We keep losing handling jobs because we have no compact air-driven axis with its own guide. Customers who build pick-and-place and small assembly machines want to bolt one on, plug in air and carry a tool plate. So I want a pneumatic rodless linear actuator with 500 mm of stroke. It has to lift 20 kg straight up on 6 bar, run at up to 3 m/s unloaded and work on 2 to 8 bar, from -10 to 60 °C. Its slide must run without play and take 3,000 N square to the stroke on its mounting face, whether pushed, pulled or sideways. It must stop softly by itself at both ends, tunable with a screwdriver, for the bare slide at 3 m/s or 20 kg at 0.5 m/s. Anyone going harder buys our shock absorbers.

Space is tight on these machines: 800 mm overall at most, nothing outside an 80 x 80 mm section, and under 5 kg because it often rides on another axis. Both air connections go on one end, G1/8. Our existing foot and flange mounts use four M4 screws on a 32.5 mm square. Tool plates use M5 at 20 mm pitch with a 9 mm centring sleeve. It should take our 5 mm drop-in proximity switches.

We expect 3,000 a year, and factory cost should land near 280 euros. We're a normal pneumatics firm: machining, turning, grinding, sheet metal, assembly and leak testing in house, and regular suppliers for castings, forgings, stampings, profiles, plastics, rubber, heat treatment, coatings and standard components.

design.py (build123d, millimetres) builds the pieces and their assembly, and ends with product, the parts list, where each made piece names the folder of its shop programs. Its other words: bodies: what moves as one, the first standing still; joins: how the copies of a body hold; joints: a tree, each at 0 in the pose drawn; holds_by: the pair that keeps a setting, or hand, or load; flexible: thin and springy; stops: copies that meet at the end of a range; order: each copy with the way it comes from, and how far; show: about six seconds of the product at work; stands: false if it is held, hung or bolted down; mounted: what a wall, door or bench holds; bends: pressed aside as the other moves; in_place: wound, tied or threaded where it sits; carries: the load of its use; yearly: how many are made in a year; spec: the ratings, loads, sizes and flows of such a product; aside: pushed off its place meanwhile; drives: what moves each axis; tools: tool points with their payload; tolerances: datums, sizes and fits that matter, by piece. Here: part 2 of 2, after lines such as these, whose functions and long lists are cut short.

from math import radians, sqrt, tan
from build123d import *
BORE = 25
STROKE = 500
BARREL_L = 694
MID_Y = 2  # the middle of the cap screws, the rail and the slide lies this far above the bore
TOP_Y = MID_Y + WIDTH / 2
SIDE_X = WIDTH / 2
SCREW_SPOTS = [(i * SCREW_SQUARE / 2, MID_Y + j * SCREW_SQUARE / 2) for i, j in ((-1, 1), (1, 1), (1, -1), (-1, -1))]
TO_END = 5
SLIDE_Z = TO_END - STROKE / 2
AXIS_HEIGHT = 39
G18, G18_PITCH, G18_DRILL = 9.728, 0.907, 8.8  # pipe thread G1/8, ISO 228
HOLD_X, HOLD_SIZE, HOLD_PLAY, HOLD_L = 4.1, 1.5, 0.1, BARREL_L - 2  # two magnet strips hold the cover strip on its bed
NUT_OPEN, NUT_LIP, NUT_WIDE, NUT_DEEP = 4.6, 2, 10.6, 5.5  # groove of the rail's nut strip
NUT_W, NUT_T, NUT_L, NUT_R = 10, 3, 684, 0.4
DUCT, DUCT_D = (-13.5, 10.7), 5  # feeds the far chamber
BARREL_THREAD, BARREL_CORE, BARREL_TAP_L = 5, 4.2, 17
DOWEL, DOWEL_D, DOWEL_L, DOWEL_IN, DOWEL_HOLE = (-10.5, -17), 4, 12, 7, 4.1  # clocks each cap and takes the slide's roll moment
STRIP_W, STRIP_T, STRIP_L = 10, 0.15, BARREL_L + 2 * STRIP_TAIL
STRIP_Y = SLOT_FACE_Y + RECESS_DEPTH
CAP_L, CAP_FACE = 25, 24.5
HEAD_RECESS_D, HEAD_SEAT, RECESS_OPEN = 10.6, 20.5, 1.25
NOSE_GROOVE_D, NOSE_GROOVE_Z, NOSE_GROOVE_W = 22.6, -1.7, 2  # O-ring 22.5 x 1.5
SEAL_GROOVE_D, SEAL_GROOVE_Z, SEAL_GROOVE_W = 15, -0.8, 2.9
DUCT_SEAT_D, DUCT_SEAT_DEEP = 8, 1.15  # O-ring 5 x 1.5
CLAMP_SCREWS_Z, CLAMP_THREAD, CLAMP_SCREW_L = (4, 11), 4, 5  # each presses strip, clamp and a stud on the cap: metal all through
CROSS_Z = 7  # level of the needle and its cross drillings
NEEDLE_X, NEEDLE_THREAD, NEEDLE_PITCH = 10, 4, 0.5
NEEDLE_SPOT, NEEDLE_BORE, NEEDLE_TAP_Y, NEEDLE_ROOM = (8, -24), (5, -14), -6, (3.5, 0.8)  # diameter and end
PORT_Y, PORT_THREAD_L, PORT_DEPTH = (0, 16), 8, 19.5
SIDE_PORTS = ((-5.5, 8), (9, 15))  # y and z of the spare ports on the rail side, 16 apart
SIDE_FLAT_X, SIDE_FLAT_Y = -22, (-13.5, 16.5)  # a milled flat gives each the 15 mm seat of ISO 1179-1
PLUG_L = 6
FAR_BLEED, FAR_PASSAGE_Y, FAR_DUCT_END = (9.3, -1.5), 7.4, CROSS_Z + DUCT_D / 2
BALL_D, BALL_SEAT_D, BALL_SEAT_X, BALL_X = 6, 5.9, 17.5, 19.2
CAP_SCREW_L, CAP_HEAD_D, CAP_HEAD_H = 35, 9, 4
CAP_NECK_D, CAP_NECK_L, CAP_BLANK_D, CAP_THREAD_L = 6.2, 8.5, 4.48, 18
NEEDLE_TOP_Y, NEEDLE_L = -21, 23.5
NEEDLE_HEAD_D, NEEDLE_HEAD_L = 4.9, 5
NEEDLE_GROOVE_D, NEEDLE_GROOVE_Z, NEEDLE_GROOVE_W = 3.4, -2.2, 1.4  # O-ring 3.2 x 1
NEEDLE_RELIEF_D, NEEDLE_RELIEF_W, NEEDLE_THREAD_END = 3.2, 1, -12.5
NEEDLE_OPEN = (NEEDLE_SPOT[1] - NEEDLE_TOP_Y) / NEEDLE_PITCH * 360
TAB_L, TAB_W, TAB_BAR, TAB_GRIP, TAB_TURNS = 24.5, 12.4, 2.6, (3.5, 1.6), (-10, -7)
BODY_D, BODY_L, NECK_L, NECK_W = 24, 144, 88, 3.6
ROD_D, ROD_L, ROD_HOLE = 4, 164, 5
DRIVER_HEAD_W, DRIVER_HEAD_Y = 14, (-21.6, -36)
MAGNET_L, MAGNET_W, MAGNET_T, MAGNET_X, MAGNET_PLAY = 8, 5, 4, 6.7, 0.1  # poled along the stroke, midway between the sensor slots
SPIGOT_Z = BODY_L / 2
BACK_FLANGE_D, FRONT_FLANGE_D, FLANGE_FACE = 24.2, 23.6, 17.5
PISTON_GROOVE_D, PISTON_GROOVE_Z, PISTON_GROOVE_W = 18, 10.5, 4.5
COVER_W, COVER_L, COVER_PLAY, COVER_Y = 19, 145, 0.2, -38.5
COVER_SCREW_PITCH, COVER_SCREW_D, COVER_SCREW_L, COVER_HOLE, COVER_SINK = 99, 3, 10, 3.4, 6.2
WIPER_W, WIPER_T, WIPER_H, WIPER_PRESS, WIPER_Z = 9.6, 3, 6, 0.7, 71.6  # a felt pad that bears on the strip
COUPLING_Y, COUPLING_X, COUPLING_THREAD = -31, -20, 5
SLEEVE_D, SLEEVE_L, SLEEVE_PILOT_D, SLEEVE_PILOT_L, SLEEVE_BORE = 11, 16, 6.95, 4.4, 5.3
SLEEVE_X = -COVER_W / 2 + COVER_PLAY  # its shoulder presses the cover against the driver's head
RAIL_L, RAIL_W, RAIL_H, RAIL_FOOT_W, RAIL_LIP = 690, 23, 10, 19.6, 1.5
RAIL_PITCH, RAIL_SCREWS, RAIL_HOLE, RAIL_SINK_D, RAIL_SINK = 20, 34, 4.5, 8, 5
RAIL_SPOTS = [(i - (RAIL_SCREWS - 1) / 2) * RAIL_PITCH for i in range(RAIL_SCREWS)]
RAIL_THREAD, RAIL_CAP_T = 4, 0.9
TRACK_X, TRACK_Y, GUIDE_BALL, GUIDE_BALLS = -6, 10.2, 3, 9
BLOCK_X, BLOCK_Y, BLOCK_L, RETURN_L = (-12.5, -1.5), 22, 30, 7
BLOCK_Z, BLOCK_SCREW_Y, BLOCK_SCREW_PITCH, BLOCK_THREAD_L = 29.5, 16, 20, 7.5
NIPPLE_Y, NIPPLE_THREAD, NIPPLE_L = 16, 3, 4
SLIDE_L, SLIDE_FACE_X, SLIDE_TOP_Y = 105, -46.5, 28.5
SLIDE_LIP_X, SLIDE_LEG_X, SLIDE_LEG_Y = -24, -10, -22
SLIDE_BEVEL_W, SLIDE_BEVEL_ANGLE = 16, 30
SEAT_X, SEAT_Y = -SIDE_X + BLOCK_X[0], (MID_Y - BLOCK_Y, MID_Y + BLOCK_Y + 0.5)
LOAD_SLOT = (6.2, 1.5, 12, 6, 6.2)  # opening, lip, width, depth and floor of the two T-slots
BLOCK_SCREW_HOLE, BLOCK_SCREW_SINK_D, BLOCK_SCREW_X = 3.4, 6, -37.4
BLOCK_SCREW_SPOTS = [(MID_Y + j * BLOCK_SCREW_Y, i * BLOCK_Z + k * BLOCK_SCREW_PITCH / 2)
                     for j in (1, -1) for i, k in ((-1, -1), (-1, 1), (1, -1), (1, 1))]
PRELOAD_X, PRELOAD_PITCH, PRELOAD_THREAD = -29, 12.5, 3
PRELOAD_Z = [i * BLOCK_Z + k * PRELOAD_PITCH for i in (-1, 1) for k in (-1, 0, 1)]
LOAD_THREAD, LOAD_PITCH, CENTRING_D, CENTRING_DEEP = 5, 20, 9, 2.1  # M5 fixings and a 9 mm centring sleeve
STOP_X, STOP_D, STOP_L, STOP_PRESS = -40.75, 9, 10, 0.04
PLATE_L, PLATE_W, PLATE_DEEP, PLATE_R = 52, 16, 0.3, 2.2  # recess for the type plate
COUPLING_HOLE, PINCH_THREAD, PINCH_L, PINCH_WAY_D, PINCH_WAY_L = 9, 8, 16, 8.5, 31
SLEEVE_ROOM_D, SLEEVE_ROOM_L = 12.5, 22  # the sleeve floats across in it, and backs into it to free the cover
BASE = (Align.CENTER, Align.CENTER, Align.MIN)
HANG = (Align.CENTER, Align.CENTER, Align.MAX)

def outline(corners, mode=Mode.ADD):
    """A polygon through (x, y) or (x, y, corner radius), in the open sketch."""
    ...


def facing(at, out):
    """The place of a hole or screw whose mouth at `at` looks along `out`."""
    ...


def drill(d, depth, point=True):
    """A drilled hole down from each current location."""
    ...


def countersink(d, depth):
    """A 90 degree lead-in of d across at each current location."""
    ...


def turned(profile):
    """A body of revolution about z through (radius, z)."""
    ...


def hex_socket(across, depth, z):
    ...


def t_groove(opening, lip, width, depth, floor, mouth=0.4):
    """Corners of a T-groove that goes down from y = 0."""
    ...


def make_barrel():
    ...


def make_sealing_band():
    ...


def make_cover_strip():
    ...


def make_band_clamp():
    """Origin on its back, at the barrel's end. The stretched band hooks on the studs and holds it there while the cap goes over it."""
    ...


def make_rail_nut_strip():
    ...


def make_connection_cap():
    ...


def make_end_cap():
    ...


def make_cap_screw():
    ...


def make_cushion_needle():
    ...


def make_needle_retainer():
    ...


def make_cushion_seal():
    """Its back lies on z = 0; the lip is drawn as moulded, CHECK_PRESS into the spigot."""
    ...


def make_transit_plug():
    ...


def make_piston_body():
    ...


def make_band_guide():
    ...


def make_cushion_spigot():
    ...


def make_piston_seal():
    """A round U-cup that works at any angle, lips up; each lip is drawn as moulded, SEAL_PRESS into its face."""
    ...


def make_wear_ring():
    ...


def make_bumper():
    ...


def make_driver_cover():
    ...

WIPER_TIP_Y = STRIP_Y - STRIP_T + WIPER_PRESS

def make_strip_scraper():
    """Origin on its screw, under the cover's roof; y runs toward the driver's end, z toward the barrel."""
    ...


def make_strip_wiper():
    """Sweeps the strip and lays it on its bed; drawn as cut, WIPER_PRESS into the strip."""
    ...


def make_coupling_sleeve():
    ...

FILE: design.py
# ---- Slide

def slide_section(stock=0.0):
    """stock: what the extrusion leaves on the seats of the ball blocks."""
    bevel = SLIDE_BEVEL_W * tan(radians(SLIDE_BEVEL_ANGLE))
    seat_x, low, high = SEAT_X + stock, SEAT_Y[0] + stock, SEAT_Y[1] - stock
    with BuildSketch() as section:
        outline([(SLIDE_FACE_X, SLIDE_TOP_Y, 2.5), (SLIDE_FACE_X, COVER_Y + SLIDE_BEVEL_W, 1), (SLIDE_FACE_X + bevel, COVER_Y, 1), (SLIDE_LEG_X, COVER_Y, 0.8),
                 (SLIDE_LEG_X, SLIDE_LEG_Y, 0.8), (SLIDE_LIP_X, SLIDE_LEG_Y, 0.8), (SLIDE_LIP_X, low), (seat_x, low), (seat_x, high), (SLIDE_LIP_X, high),
                 (SLIDE_LIP_X, SLIDE_TOP_Y, 2)])
        with Locations([Pos(SLIDE_FACE_X, MID_Y + i * BLOCK_SCREW_Y) * Rot(Z=90) for i in (-1, 1)]):
            outline(t_groove(*LOAD_SLOT), Mode.SUBTRACT)
    return section.sketch


def plate_recess():
    with BuildSketch(Plane.XZ.offset(-COVER_Y)) as recess:
        with Locations((SLIDE_LEG_X - PLATE_W, 0)):
            RectangleRounded(PLATE_W + 2 * PLATE_R, PLATE_L, PLATE_R, align=(Align.MIN, Align.CENTER))
    return recess.sketch


def make_slide():
    with BuildPart() as slide:
        extrude(slide_section(), SLIDE_L / 2, both=True)
        extrude(plate_recess(), -PLATE_DEEP, mode=Mode.SUBTRACT)
        with Locations([facing((SLIDE_FACE_X, MID_Y, i * LOAD_PITCH), (-1, 0, 0)) for i in (-1, 0, 1)]):
            drill(LOAD_THREAD, SEAT_X - SLIDE_FACE_X, point=False)
        with Locations(facing((SLIDE_FACE_X, MID_Y, 0), (-1, 0, 0))):
            drill(CENTRING_D, CENTRING_DEEP, point=False)
        with Locations([facing((SLIDE_FACE_X, y, z), (-1, 0, 0)) for y, z in BLOCK_SCREW_SPOTS]):
            drill(BLOCK_SCREW_HOLE, SEAT_X - SLIDE_FACE_X, point=False)
            drill(BLOCK_SCREW_SINK_D, BLOCK_SCREW_X - SLIDE_FACE_X, point=False)
        with Locations([facing((PRELOAD_X, SLIDE_TOP_Y, z), (0, 1, 0)) for z in PRELOAD_Z]):
            drill(PRELOAD_THREAD, SLIDE_TOP_Y - SEAT_Y[1], point=False)
        with Locations(facing((SLIDE_FACE_X, COUPLING_Y, 0), (-1, 0, 0))):
            drill(COUPLING_HOLE, SLIDE_LEG_X - SLIDE_FACE_X, point=False)
        with Locations(facing((SLIDE_LEG_X, COUPLING_Y, 0), (1, 0, 0))):
            drill(SLEEVE_ROOM_D, SLEEVE_ROOM_L, point=False)
        for way in (1, -1):
            with Locations(facing((STOP_X, MID_Y, way * SLIDE_L / 2), (0, 0, way))):
                drill(STOP_D - 0.2, STOP_L, point=False)
                drill(STOP_D, STOP_L - 0.5, point=False)
            with Locations(facing((COUPLING_X, COUPLING_Y, way * SLIDE_L / 2), (0, 0, way))):
                drill(PINCH_THREAD, SLIDE_L / 2, point=False)
                drill(PINCH_WAY_D, PINCH_WAY_L)
                countersink(PINCH_WAY_D + 1, 1)
    return slide.part


def make_stop_pin():
    radius = (STOP_D + STOP_PRESS) / 2
    with BuildPart() as pin:
        turned([(0, 0), (radius, 0), (radius, 1 - STOP_L), (radius - 0.4, -STOP_L), (0, -STOP_L)])
    return pin.part


# ---- Bought parts

def rail_section(play=0.0):
    foot, lip = RAIL_FOOT_W / 2 + play, RAIL_W / 2 + play
    with BuildSketch() as section:
        half = [(0, foot), (RAIL_LIP - RAIL_H + lip - foot + play, foot), (RAIL_LIP - RAIL_H + play, lip), (-RAIL_H - play, lip, 0.4)]
        outline(half + [(x, -y, *rest) for x, y, *rest in reversed(half)])
        with Locations((TRACK_X, TRACK_Y), (TRACK_X, -TRACK_Y)):
            Circle(GUIDE_BALL / 2 + 0.03 - play, mode=Mode.SUBTRACT)
    return section.sketch


def make_guide_rail():
    with BuildPart() as rail:
        extrude(rail_section(), RAIL_L / 2, both=True)
        with Locations([facing((-RAIL_H, 0, z), (-1, 0, 0)) for z in RAIL_SPOTS]):
            drill(RAIL_HOLE, RAIL_H, point=False)
            drill(RAIL_SINK_D, RAIL_SINK, point=False)
    return rail.part


def block_section(play):
    with BuildSketch() as section:
        outline([(BLOCK_X[1], TRACK_Y - 2), (BLOCK_X[1], BLOCK_Y, 0.5), (BLOCK_X[0], BLOCK_Y, 0.5), (BLOCK_X[0], RAIL_W / 2 + 0.3),
                 (-RAIL_H + 0.5, RAIL_W / 2 + 0.3), (-RAIL_H + 0.5, TRACK_Y - 2)])
        add(rail_section(play), mode=Mode.SUBTRACT)
    return section.sketch


def make_ball_block():
    with BuildPart() as block:
        extrude(block_section(0.4), BLOCK_L / 2, both=True)
        with Locations([(TRACK_X, TRACK_Y, (i - (GUIDE_BALLS - 1) / 2) * (GUIDE_BALL + 0.2)) for i in range(GUIDE_BALLS)]):
            Sphere(GUIDE_BALL / 2)  # the row of balls that carries
        with Locations([facing((BLOCK_X[0], BLOCK_SCREW_Y, i * BLOCK_SCREW_PITCH / 2), (-1, 0, 0)) for i in (-1, 1)]):
            drill(3, BLOCK_THREAD_L)
        with Locations((TRACK_X, NIPPLE_Y, BLOCK_L / 2), Pos(TRACK_X, NIPPLE_Y, -BLOCK_L / 2) * Rot(X=180)):
            Cylinder(NIPPLE_THREAD / 2, RETURN_L - NIPPLE_L - 0.2, align=BASE)  # the return caps sit on these
    return block.part


def make_ball_return_cap():
    with BuildPart() as cap:
        extrude(block_section(0.1), RETURN_L / 2, both=True)  # its lip wipes the track
        with Locations((TRACK_X, NIPPLE_Y, RETURN_L / 2)):
            drill(NIPPLE_THREAD, RETURN_L, point=False)
    return cap.part


def make_grease_nipple():
    with BuildPart() as nipple:
        turned([(0, -NIPPLE_L), (NIPPLE_THREAD / 2, -NIPPLE_L), (NIPPLE_THREAD / 2, 0), (1.2, 0), (1.2, 2.4),
                (1.9, 3, 0.4), (1.9, 3.9, 0.8), (0.5, 4.6), (0.5, 4.2), (0, 4.2)])
        with BuildSketch():
            RegularPolygon(2.5, 6, major_radius=False)
        extrude(amount=1.6)
    return nipple.part


def make_rail_cap():
    with BuildPart() as cap:
        Cylinder(RAIL_SINK_D / 2 + 0.02, RAIL_CAP_T, align=HANG)
    return cap.part


SOCKET_HEADS = {3: (5.5, 2.5), 4: (7, 3), 5: (8.5, 4)}  # ISO 4762: head and key


def make_socket_screw(d, length):
    head, key = SOCKET_HEADS[d]
    with BuildPart() as screw:
        turned([(0, d), (head / 2 - 0.1 * d, d), (head / 2, 0.9 * d), (head / 2, 0), (d / 2, 0), (d / 2, 0.12 * d - length), (0.38 * d, -length), (0, -length)])
        hex_socket(key, 0.55 * d, d)
    return screw.part


def make_set_screw(d, length, key=None):
    point = min(0.12 * d, 0.6)
    with BuildPart() as screw:
        turned([(0, 0), (d / 2, 0), (d / 2, point - length), (d / 2 - point, -length), (0, -length)])
        hex_socket(key or d / 2, min(0.78 * d, 0.39 * length), 0)
    return screw.part


def make_cover_screw():
    head, shank = COVER_SINK / 2 - 0.1, COVER_SCREW_D / 2
    with BuildPart() as screw:
        turned([(0, 0), (head, 0), (shank, shank - head), (shank, 0.5 - COVER_SCREW_L), (shank - 0.5, -COVER_SCREW_L), (0, -COVER_SCREW_L)])
        hex_socket(2, 1.4, 0)
    return screw.part


def make_tie_rod():
    with BuildPart() as rod:
        Cylinder(ROD_D / 2, ROD_L, align=HANG)
        chamfer(rod.edges().filter_by(GeomType.CIRCLE), 0.4)
    return rod.part


def make_o_ring(bore, cord):
    with BuildPart() as ring:
        Torus((bore + cord) / 2, cord / 2)
    return ring.part


def make_magnet():
    with BuildPart() as magnet:
        Box(MAGNET_T, MAGNET_W, MAGNET_L)
    return magnet.part


def make_magnet_strip():
    with BuildPart() as strip:
        Box(HOLD_SIZE, HOLD_SIZE, HOLD_L)
    return strip.part


def make_dowel():
    with BuildPart() as dowel:
        Cylinder(DOWEL_D / 2, DOWEL_L, align=BASE)
        chamfer(dowel.edges().filter_by(GeomType.CIRCLE), 0.4)
    return dowel.part


def make_sealing_ball():
    with BuildPart() as ball:
        Sphere(BALL_D / 2)
    return ball.part


# ---- Places

DRIVE = Pos(0, 0, AXIS_HEIGHT) * Rot(90, 0, 0)
ENDS = (Rot(0, 0, 0), Rot(0, 180, 0))  # toward the connection cap, toward the end cap
CAPS = [DRIVE * end * Pos(Z=BARREL_L / 2) for end in ENDS]
MOVING = DRIVE * Pos(Z=SLIDE_Z)
SPIGOTS = [MOVING * end * Pos(Z=SPIGOT_Z) for end in ENDS]
COVER = MOVING * Pos(X=COVER_PLAY)
RAIL = DRIVE * Pos(-SIDE_X, MID_Y)
BLOCKS = [RAIL * Pos(Z=SLIDE_Z + i * BLOCK_Z) * Rot(X=turn) for turn in (0, 180) for i in (1, -1)]
BLOCK_OUTWARD = (1, -1, -1, 1)  # along each block's own z, toward the slide's nearer end
NEEDLES = [cap * facing((NEEDLE_X, NEEDLE_TOP_Y, CROSS_Z), (0, -1, 0)) for cap in CAPS]

if __name__ == "__main__":
    cap_screw, needle, cushion_seal, clamp, transit_plug = make_cap_screw(), make_cushion_needle(), make_cushion_seal(), make_band_clamp(), make_transit_plug()
    guide, spigot, piston_seal, wear_ring, bumper = make_band_guide(), make_cushion_spigot(), make_piston_seal(), make_wear_ring(), make_bumper()
    scraper, wiper, stop_pin, cover_screw = make_strip_scraper(), make_strip_wiper(), make_stop_pin(), make_cover_screw()
    magnet_strip, dowel, retainer = make_magnet_strip(), make_dowel(), make_needle_retainer()
    block, return_cap, nipple, rail_cap = make_ball_block(), make_ball_return_cap(), make_grease_nipple(), make_rail_cap()
    nose_ring, duct_ring, needle_ring = make_o_ring(22.5, 1.5), make_o_ring(5, 1.5), make_o_ring(3.2, 1)
    rail_screw, block_screw = make_socket_screw(RAIL_THREAD, 10), make_socket_screw(3, 8)
    clamp_screw, preload_screw = make_set_screw(CLAMP_THREAD, CLAMP_SCREW_L), make_set_screw(PRELOAD_THREAD, 4)
    pinch_screw, port_plug = make_set_screw(PINCH_THREAD, PINCH_L), make_set_screw(G18, PLUG_L, key=5)
    assembly = Compound(children=[
        DRIVE * make_barrel(),  # Barrel-1
        DRIVE * make_sealing_band(),  # Sealing band-1
        DRIVE * Pos(Y=STRIP_Y - STRIP_T / 2) * make_cover_strip(),  # Cover strip-1
        *[DRIVE * Pos(i * HOLD_X, STRIP_Y + HOLD_SIZE / 2) * magnet_strip for i in (-1, 1)],  # Magnet strip
        *[cap * Pos(*DOWEL, -DOWEL_IN) * dowel for cap in CAPS],  # Cap dowel
        CAPS[0] * make_connection_cap(),  # Connection cap-1
        CAPS[1] * make_end_cap(),  # End cap-1
        *[cap * Pos(x, y, HEAD_SEAT) * cap_screw for cap in CAPS for x, y in SCREW_SPOTS],  # Cap screw
        *[cap * Pos(Z=NOSE_GROOVE_Z - NOSE_GROOVE_W / 2) * nose_ring for cap in CAPS],  # Nose O-ring
        *[DRIVE * Pos(*DUCT, way * (BARREL_L + DUCT_SEAT_DEEP) / 2) * duct_ring for way in (1, -1)],  # Duct O-ring
        *[cap * Pos(Z=SEAL_GROOVE_Z) * Rot(X=180) * cushion_seal for cap in CAPS],  # Cushion seal
        *[place * needle for place in NEEDLES],  # Cushion needle
        *[place * Pos(Z=NEEDLE_GROOVE_Z - NEEDLE_GROOVE_W / 2) * needle_ring for place in NEEDLES],  # Needle O-ring
        *[cap * facing((NEEDLE_X, NEEDLE_SPOT[1], CROSS_Z), (0, -1, 0)) * retainer for cap in CAPS],  # Needle retainer
        *[cap * Pos(Y=STRIP_Y) * clamp for cap in CAPS],  # Band clamp
        *[cap * facing((0, STRIP_Y - STRIP_T - CLAMP_SCREW_L, z), (0, -1, 0)) * clamp_screw for cap in CAPS for z in CLAMP_SCREWS_Z],  # Clamp screw, thread lock
        *[CAPS[0] * facing((SIDE_FLAT_X + 0.2, y, z), (-1, 0, 0)) * port_plug for y, z in SIDE_PORTS],  # Port plug
        CAPS[1] * Pos(BALL_X, FAR_PASSAGE_Y, CROSS_Z) * make_sealing_ball(),  # Sealing ball-1
        *[CAPS[0] * Pos(0, y, CAP_L) * Rot(Z=turn) * transit_plug for y, turn in zip(PORT_Y, TAB_TURNS)],  # Transit plug
        RAIL * make_guide_rail(),  # Guide rail-1
        RAIL * Pos(X=NUT_LIP + NUT_T / 2) * make_rail_nut_strip(),  # Rail nut strip-1
        *[RAIL * facing((RAIL_SINK - RAIL_H, 0, z), (-1, 0, 0)) * rail_screw for z in RAIL_SPOTS],  # Rail screw, thread lock
        *[RAIL * facing((-RAIL_H, 0, z), (-1, 0, 0)) * rail_cap for z in RAIL_SPOTS],  # Rail cap
        MOVING * make_piston_body(),  # Piston body-1
        MOVING * Pos(MAGNET_X + MAGNET_T / 2, MID_Y) * make_magnet(),  # Magnet-1
        *[MOVING * end * Pos(Z=NECK_L / 2) * guide for end in ENDS],  # Band guide
        MOVING * Pos(Z=ROD_L / 2) * make_tie_rod(),  # Tie rod, thread lock-1
        *[place * spigot for place in SPIGOTS],  # Cushion spigot
        *[place * wear_ring for place in SPIGOTS],  # Wear ring
        *[place * Pos(Z=PISTON_GROOVE_Z) * piston_seal for place in SPIGOTS],  # Piston seal
        *[place * Pos(Z=FLANGE_FACE) * bumper for place in SPIGOTS],  # Bumper
        COVER * make_driver_cover(),  # Driver cover-1
        *[COVER * end * Plane((0, DRIVER_HEAD_Y[1], COVER_SCREW_PITCH / 2), (-1, 0, 0), (0, 1, 0)).location * scraper for end in ENDS],  # Strip scraper
        *[COVER * end * Pos(0, WIPER_TIP_Y - WIPER_H / 2, WIPER_Z - WIPER_T / 2) * wiper for end in ENDS],  # Strip wiper
        *[COVER * end * facing((0, COVER_Y + 0.1, COVER_SCREW_PITCH / 2), (0, -1, 0)) * cover_screw for end in ENDS],  # Cover screw
        MOVING * facing((SLEEVE_X, COUPLING_Y, 0), (-1, 0, 0)) * make_coupling_sleeve(),  # Coupling sleeve-1
        MOVING * facing((SLEEVE_X - SLEEVE_L, COUPLING_Y, 0), (-1, 0, 0)) * make_socket_screw(COUPLING_THREAD, 30),  # Coupling screw, thread lock-1
        MOVING * make_slide(),  # Slide-1
        *[MOVING * facing((STOP_X, MID_Y, way * SLIDE_L / 2), (0, 0, way)) * stop_pin for way in (1, -1)],  # Stop pin
        *[MOVING * facing((COUPLING_X, COUPLING_Y, way * (SLEEVE_D / 2 + PINCH_L)), (0, 0, way)) * pinch_screw for way in (1, -1)],  # Pinch screw, thread lock
        *[place * block for place in BLOCKS],  # Ball block
        *[place * Pos(Z=i * way * (BLOCK_L + RETURN_L) / 2) * return_cap for i in (1, -1) for place, way in zip(BLOCKS, BLOCK_OUTWARD)],  # Ball return cap
        *[place * facing((TRACK_X, NIPPLE_Y, way * (BLOCK_L / 2 + RETURN_L)), (0, 0, way)) * nipple for place, way in zip(BLOCKS, BLOCK_OUTWARD)],  # Grease nipple
        *[MOVING * facing((BLOCK_SCREW_X, y, z), (-1, 0, 0)) * block_screw for y, z in BLOCK_SCREW_SPOTS],  # Block screw, thread lock
        *[MOVING * facing((PRELOAD_X, MID_Y + BLOCK_Y + 4, z), (0, 1, 0)) * preload_screw for z in PRELOAD_Z],  # Preload screw, thread lock
    ])


def copies(name, count, first=1):
    return [f"{name}-{i}" for i in range(first, first + count)]


def point(place, x=0, y=0, z=0):
    return [round(v, 3) for v in (place * Pos(x, y, z)).position]


def thread(male, d, pitch, start, end):
    return {"male": male, "d": d, "pitch": pitch, "from": list(start), "to": list(end)}


GUIDE = "recirculating ball guide: wide profile rail 23 x 10, 690 long, with four ball blocks"  # a guide maker's unit in a size made to order
NEEDLE_TAP = thread(False, NEEDLE_THREAD, NEEDLE_PITCH, (NEEDLE_X, NEEDLE_BORE[1], CROSS_Z), (NEEDLE_X, NEEDLE_TAP_Y, CROSS_Z))
NEAR, FAR, LEFT, RIGHT, UP, DOWN = [0, -1, 0], [0, 1, 0], [-1, 0, 0], [1, 0, 0], [0, 0, 1], [0, 0, -1]
OUTWARD = ((1, NEAR), (2, FAR))
BLOCK_PARTS = [*copies("Ball block", 4), *copies("Ball return cap", 8), *copies("Grease nipple", 4)]
PISTON_PARTS = ["Piston body-1", *[copy for name in ("Band guide", "Wear ring", "Piston seal") for copy in copies(name, 2)]]
CAP_NAMES = ("Connection cap-1", "End cap-1")
SLEEVE_BACK = {"Coupling sleeve-1": [-5.5, 0, 0]}  # it waits in its room in the slide until the driver is there

product = {
    "name": "Rodless pneumatic linear drive, 25 mm bore, 500 mm stroke, with ball-guided slide",
    "yearly": 3000,
    "pieces": {
        "Barrel": {"folder": "barrel", "material": "aluminium 6063-T6", "finish": "anodised aluminium",
                   "threads": [thread(False, BARREL_THREAD, 0.8, (x, y, way * BARREL_L / 2), (x, y, way * (BARREL_L / 2 - BARREL_TAP_L)))
                               for way in (1, -1) for x, y in SCREW_SPOTS]},
        "Sealing band": {"folder": "sealing_band", "material": "TPU", "finish": "#d9c9a0 plastic"},
        "Cover strip": {"folder": "cover_strip", "material": "stainless spring steel 301", "finish": "stainless steel", "flexible": True},
        "Rail nut strip": {"folder": "rail_nut_strip", "material": "mild steel S235", "finish": "zinc steel",
                           "threads": [thread(False, RAIL_THREAD, 0.7, (-NUT_T / 2, 0, z), (NUT_T / 2, 0, z)) for z in RAIL_SPOTS]},
        "Connection cap": {"folder": "connection_cap", "material": "aluminium A380", "finish": "#aaa9b2 paint", "threads": [NEEDLE_TAP]},
        "End cap": {"folder": "end_cap", "material": "aluminium A380", "finish": "#aaa9b2 paint", "threads": [NEEDLE_TAP]},
        "Cap screw": {"folder": "cap_screw", "material": "bolt steel 23MnB4", "finish": "zinc steel",
                      "threads": [thread(True, BARREL_THREAD, 0.8, (0, 0, CAP_THREAD_L - CAP_SCREW_L), (0, 0, -CAP_SCREW_L))]},
        "Cushion seal": {"folder": "cushion_seal", "material": "TPU", "finish": "#2f6fb0 plastic"},
        "Cushion needle": {"folder": "cushion_needle", "material": "brass C360", "finish": "brass",
                           "threads": [thread(True, NEEDLE_THREAD, NEEDLE_PITCH, (0, 0, -NEEDLE_HEAD_L - NEEDLE_RELIEF_W), (0, 0, NEEDLE_THREAD_END))]},
        "Needle retainer": {"folder": "needle_retainer", "material": "brass C360", "finish": "brass"},
        "Band clamp": {"folder": "band_clamp", "material": "zinc", "finish": "zinc"},
        "Transit plug": {"folder": "transit_plug", "material": "LDPE", "finish": "clear"},
        "Piston body": {"folder": "piston_body", "material": "aluminium 6061-T6", "finish": "anodised aluminium"},
        "Band guide": {"folder": "band_guide", "material": "acetal (POM)", "finish": "#ece7d6 plastic"},
        "Cushion spigot": {"folder": "cushion_spigot", "material": "aluminium 6061-T6", "finish": "anodised aluminium"},
        "Piston seal": {"folder": "piston_seal", "material": "TPU", "finish": "#2f6fb0 plastic"},
        "Wear ring": {"folder": "wear_ring", "material": "acetal (POM)", "finish": "black plastic"},
        "Bumper": {"folder": "bumper", "material": "rubber NBR", "finish": "black rubber"},
        "Driver cover": {"folder": "driver_cover", "material": "aluminium 6063-T6", "finish": "anodised aluminium"},
        "Strip scraper": {"folder": "strip_scraper", "material": "acetal (POM)", "finish": "#b9b9be plastic"},
        "Strip wiper": {"folder": "strip_wiper", "material": "felt", "finish": "dark grey felt"},
        "Coupling sleeve": {"folder": "coupling_sleeve", "material": "alloy steel 42CrMo4", "finish": "blackened steel"},
        "Slide": {"folder": "slide", "material": "aluminium 6063-T6", "finish": "anodised aluminium"},
        "Stop pin": {"folder": "stop_pin", "material": "steel C45", "finish": "blackened steel"},
        "Guide rail": {"bought": GUIDE, "material": "bearing steel", "finish": "blackened steel", "grams": 980},
        "Ball block": {"bought": GUIDE, "material": "bearing steel", "finish": "blackened steel", "grams": 24,
                       "threads": [thread(False, 3, 0.5, (BLOCK_X[0], BLOCK_SCREW_Y, z), (BLOCK_X[0] + BLOCK_THREAD_L, BLOCK_SCREW_Y, z))
                                   for z in (-BLOCK_SCREW_PITCH / 2, BLOCK_SCREW_PITCH / 2)]},
        "Ball return cap": {"bought": GUIDE, "material": "acetal", "finish": "#5e3330 plastic", "grams": 1.2,
                            "threads": [thread(False, NIPPLE_THREAD, 0.5, (TRACK_X, NIPPLE_Y, -RETURN_L / 2), (TRACK_X, NIPPLE_Y, RETURN_L / 2))]},
        "Grease nipple": {"bought": GUIDE, "material": "steel", "finish": "zinc steel", "grams": 0.7,
                          "threads": [thread(True, NIPPLE_THREAD, 0.5, (0, 0, 0), (0, 0, -NIPPLE_L))]},
        "Rail cap": {"bought": "closing cap 8 mm for rail counterbores", "material": "acetal", "finish": "black plastic", "grams": 0.1},
        "Rail screw, thread lock": {"bought": "ISO4762 M4x10"},
        "Block screw, thread lock": {"bought": "ISO4762 M3x8"},
        "Coupling screw, thread lock": {"bought": "ISO4762 M5x30"},
        "Clamp screw, thread lock": {"bought": "ISO4026 M4x5"},
        "Preload screw, thread lock": {"bought": "ISO4026 M3x4"},
        "Pinch screw, thread lock": {"bought": "ISO4026 M8x16"},
        "Cover screw": {"bought": "countersunk thread-forming screw for plastics 3 x 10", "material": "steel", "finish": "zinc steel", "grams": 0.6,
                        "threads": [thread(True, COVER_SCREW_D, -1.3, (0, 0, -1.5), (0, 0, -COVER_SCREW_L))]},
        # A parallel thread, which its sealant locks and seals, puts no wedging load on the cap's thin wall.
        "Port plug": {"bought": "flush screw plug G1/8 x 6, parallel thread, hexagon socket 5, coated with locking sealant",
                      "material": "steel", "finish": "zinc steel", "grams": 3, "threads": [thread(True, G18, G18_PITCH, (0, 0, 0), (0, 0, -PLUG_L))]},
        "Tie rod, thread lock": {"bought": "ROD M4x164"},
        "Nose O-ring": {"bought": "ORING 22.5x1.5", "material": "rubber NBR"},
        "Duct O-ring": {"bought": "ORING 5x1.5", "material": "rubber NBR"},
        "Needle O-ring": {"bought": "ORING 3.2x1", "material": "rubber NBR"},
        "Magnet": {"bought": "block magnet 8 x 5 x 4, neodymium N35H, magnetised along its length", "material": "neodymium", "finish": "chrome", "grams": 1.2},
        "Magnet strip": {"bought": "flexible magnetic strip 1.5 x 1.5, self-adhesive, cut to length",
                         "material": "ferrite magnet, rubber-bonded", "finish": "black rubber", "grams": 5.8},
        "Cap dowel": {"bought": "ISO2338 4x12"},
        "Sealing ball": {"bought": "BALL 6"},
    },
    # The bore and the guides' fins lead the piston, and the slide floats 0.7 across on its sleeve; each cushion seal floats 0.7 along its groove.
    "bodies": {
        "frame": ["Barrel-1"],
        "slide": ["Slide-1", "Piston body-1", "Magnet-1", "Tie rod, thread lock-1", "Driver cover-1", "Coupling sleeve-1", "Coupling screw, thread lock-1", *BLOCK_PARTS,
                  *copies("Block screw, thread lock", 8), *copies("Preload screw, thread lock", 6),
                  *[copy for name in ("Band guide", "Cushion spigot", "Wear ring", "Piston seal", "Bumper", "Strip scraper", "Strip wiper", "Cover screw",
                                      "Stop pin", "Pinch screw, thread lock") for copy in copies(name, 2)]],
        "near needle": ["Cushion needle-1", "Needle O-ring-1"],
        "far needle": ["Cushion needle-2", "Needle O-ring-2"],
    },
    "joins": [
        *[[strip, "Barrel-1", "glue"] for strip in copies("Magnet strip", 2)],
        *[[strip, "Cover strip-1", "magnet"] for strip in copies("Magnet strip", 2)],
        *[[dowel, "Barrel-1", "press"] for dowel in copies("Cap dowel", 2)],
        *[[ring, cap, "press"] for ring, cap in zip(copies("Needle retainer", 2), CAP_NAMES)],
        ["Sealing ball-1", "End cap-1", "press"],
        *[[plug, "Connection cap-1", "press"] for plug in copies("Transit plug", 2)],
        *[[cap, "Guide rail-1", "press"] for cap in copies("Rail cap", RAIL_SCREWS)],
        *[[cap, f"Ball block-{i % 4 + 1}", "press"] for i, cap in enumerate(copies("Ball return cap", 8))],
        ["Magnet-1", "Piston body-1", "glue"],
        *[[guide, "Piston body-1", "press"] for guide in copies("Band guide", 2)],
        *[[f"Strip wiper-{i}", f"Strip scraper-{i}", "press"] for i in (1, 2)],
        *[[pin, "Slide-1", "press"] for pin in copies("Stop pin", 2)],
    ],
    "joints": [
        {"name": "stroke", "type": "slide", "on": "frame", "moves": "slide", "at": point(MOVING), "axis": NEAR, "range": [-TO_END, STROKE - TO_END]},
        *[{"name": f"{end} cushion", "type": "screw", "on": "frame", "moves": f"{end} needle", "at": point(NEEDLES[i]), "axis": UP, "pitch": NEEDLE_PITCH,
           "range": [NEEDLE_OPEN, 1000], "holds_by": [f"Needle O-ring-{i + 1}", CAP_NAMES[i]]} for i, end in enumerate(("near", "far"))],
    ],
    "stops": [{"joint": "stroke", "at": STROKE - TO_END, "between": ["Bumper-1", "Connection cap-1"]},
              {"joint": "stroke", "at": -TO_END, "between": ["Bumper-2", "End cap-1"]},
              *[{"joint": f"{end} cushion", "at": NEEDLE_OPEN, "between": [f"Cushion needle-{i}", f"Needle retainer-{i}"]} for i, end in ((1, "near"), (2, "far"))]],
    # The guides lead band and strip aside, through the body's tunnel and way; wear rings, seals and wipers press them home again.
    "bends": [*[["Sealing band-1", copy] for copy in PISTON_PARTS],
              *[["Cover strip-1", copy] for copy in ("Piston body-1", *copies("Band guide", 2), *copies("Strip wiper", 2))]],
    # The cylinder is the drive: rated and peak are pressure times area, before some 50 N of friction.
    # Supply: compressed air, 2 to 8 bar, at the two G1/8 ports; 491 mm2 give 295 N at 6 bar and 393 N at 8. There are no electrics.
    # Each air cushion takes about 3 J: the bare slide at 3 m/s, or the full payload at 0.5 m/s, set by the user's exhaust throttles.
    # More energy needs the shock absorbers, which are sold apart and meet the stop pins.
    "drives": [{"joint": "stroke", "by": ["Barrel-1", "Piston body-1"], "rated": 295, "peak": 393, "speed": 3000, "brake": False}],
    "tools": [{"on": "Slide-1", "at": point(MOVING, SLIDE_FACE_X, MID_Y), "payload_kg": 20}],
    "order": [
        {"put": ["Barrel-1"]},
        {"put": copies("Magnet strip", 2), "from": DOWN, "travel": 10},
        *[{"put": [f"Cap dowel-{i}"], "from": way, "travel": 15} for i, way in OUTWARD],
        {"put": ["Rail nut strip-1"], "from": NEAR, "travel": BARREL_L},
        {"put": ["Guide rail-1"], "from": LEFT, "travel": 30},

        {"put": copies("Rail screw, thread lock", RAIL_SCREWS), "from": LEFT, "travel": 25},
        {"put": copies("Rail cap", RAIL_SCREWS), "from": LEFT, "travel": 10},
        # The blocks are screwed to the slide on the bench and run on from the rail's end; the upper pair is tightened once the preload is set.
        {"group": "slide", "steps": [
            {"put": ["Slide-1"]},
            *[{"put": [f"Stop pin-{i}"], "from": way, "travel": 15} for i, way in OUTWARD],
            {"put": BLOCK_PARTS, "from": RIGHT, "travel": 30},
            {"put": copies("Block screw, thread lock", 8), "from": LEFT, "travel": 25},
            {"put": ["Coupling sleeve-1"], "from": RIGHT, "travel": 25}]},
        {"put": ["@slide"], "from": FAR, "travel": 167},
        {"put": copies("Preload screw, thread lock", 6), "from": UP, "travel": 10},
        *[{"group": f"spigot {i}", "steps": [
            {"put": [f"Cushion spigot-{i}"]},
            {"put": [f"Piston seal-{i}"], "from": way, "travel": 35},
            {"put": [f"Bumper-{i}"], "from": way, "travel": 30},
            {"put": [f"Wear ring-{i}"], "from": [-v for v in way], "travel": 15}]} for i, way in OUTWARD],
        {"group": "piston", "steps": [
            {"put": ["Piston body-1"]},
            {"put": ["Magnet-1"], "from": RIGHT, "travel": 10},
            {"put": copies("Band guide", 2), "from": DOWN, "travel": 35},
            {"put": ["Tie rod, thread lock-1"], "from": NEAR, "travel": ROD_L},
            *[{"put": [f"@spigot {i}"], "from": way, "travel": 20} for i, way in OUTWARD]]},
        {"put": ["@piston"], "from": FAR, "travel": 225, "aside": SLEEVE_BACK},
        {"put": ["Sealing band-1"], "in_place": "threaded"},
        {"put": copies("Band clamp", 2), "from": DOWN, "travel": 12},
        {"put": ["Cover strip-1"], "in_place": "threaded"},
        {"group": "driver cover", "steps": [
            {"put": ["Driver cover-1"]},
            *[{"put": [f"Strip scraper-{i}"], "from": way, "travel": 35} for i, way in OUTWARD],
            {"put": copies("Cover screw", 2), "from": DOWN, "travel": 15},
            {"put": copies("Strip wiper", 2), "from": UP, "travel": 10}]},
        {"put": ["@driver cover"], "from": DOWN, "travel": 20, "aside": SLEEVE_BACK},
        {"put": ["Coupling screw, thread lock-1"], "from": LEFT, "travel": 55},
        *[step for (i, way), cap, plugs in zip(OUTWARD, CAP_NAMES, (copies("Port plug", 2), ["Sealing ball-1"])) for step in (
            {"group": f"needle {i}", "steps": [{"put": [f"Cushion needle-{i}"]}, {"put": [f"Needle O-ring-{i}"], "from": DOWN, "travel": 8}]},
            {"group": f"cap {i}", "steps": [
                {"put": [cap]},
                {"put": plugs, "from": LEFT, "travel": 12},
                {"put": [f"@needle {i}"], "from": DOWN, "travel": 32},
                {"put": [f"Needle retainer-{i}"], "from": DOWN, "travel": 8},
                {"put": [f"Cushion seal-{i}", f"Nose O-ring-{i}", f"Duct O-ring-{i}"], "from": [-v for v in way], "travel": 12}]},
            {"put": [f"@cap {i}"], "from": way, "travel": 35},
            {"put": copies("Cap screw", 4, 4 * i - 3), "from": way, "travel": 45},
            {"put": copies("Clamp screw, thread lock", 2, 2 * i - 1), "from": DOWN, "travel": 10})],
        # The pinch screws are closed only until the sleeve has no play.
        *[{"put": [f"Pinch screw, thread lock-{i}"], "from": way, "travel": 55} for i, way in OUTWARD],
        {"put": copies("Transit plug", 2), "from": NEAR, "travel": 12},
    ],
    "show": [{"move": {"stroke": STROKE - TO_END}, "seconds": 1.6}, {"move": {"stroke": -TO_END}, "seconds": 1.6},
             {"move": {"stroke": STROKE - TO_END}, "seconds": 1.2}, {"move": {"stroke": 0}, "seconds": 1.6}],
    "stands": False,
    "mounted": list(CAP_NAMES),
    "carries": [{"on": ["Slide-1"], "newtons": 200}],
    "tolerances": {  # the bore's size holds after anodising
        "Barrel": {"general": "ISO 2768-mK", "datums": [[-SIDE_X, TOP_Y - 6, 0], [SIDE_X - 2, MID_Y, BARREL_L / 2]],
                   "features": [{"at": [0, 0, 0], "d": BORE, "size": "H9", "ra": 0.4}]},
    },
    "spec": {
        "grams": 4500, "size": [None, BARREL_L + 2 * CAP_L, None], "celsius": [-10, 60],
        "mates": [["Connection cap-1", "G1/8"], ["Cap screw-1", "M4"], ["Slide-1", "M5"]],
        "loads": [*[{"in": copy, "bar": 8} for copy in ("Barrel-1", *CAP_NAMES)],
                  *[{"on": "Slide-1", "newtons": 3000, "way": way, "at": point(MOVING, SLIDE_FACE_X, MID_Y + 8)} for way in (RIGHT, LEFT, DOWN)]],
        "work": [{"drive": "stroke", "by": "fluid", "out": "stroke", "travel": STROKE, "newtons": 200, "rated": 295}],
        "flows": [{"of": "air", "bar": 8, "in": point(CAPS[0], 0, y, CAP_L - PORT_THREAD_L + 0.5),
                   "out": point(CAPS[i], 0, 0, -40), "open": {"stroke": STROKE / 2}, "bore": 4} for i, y in enumerate(PORT_Y)],
    },
}
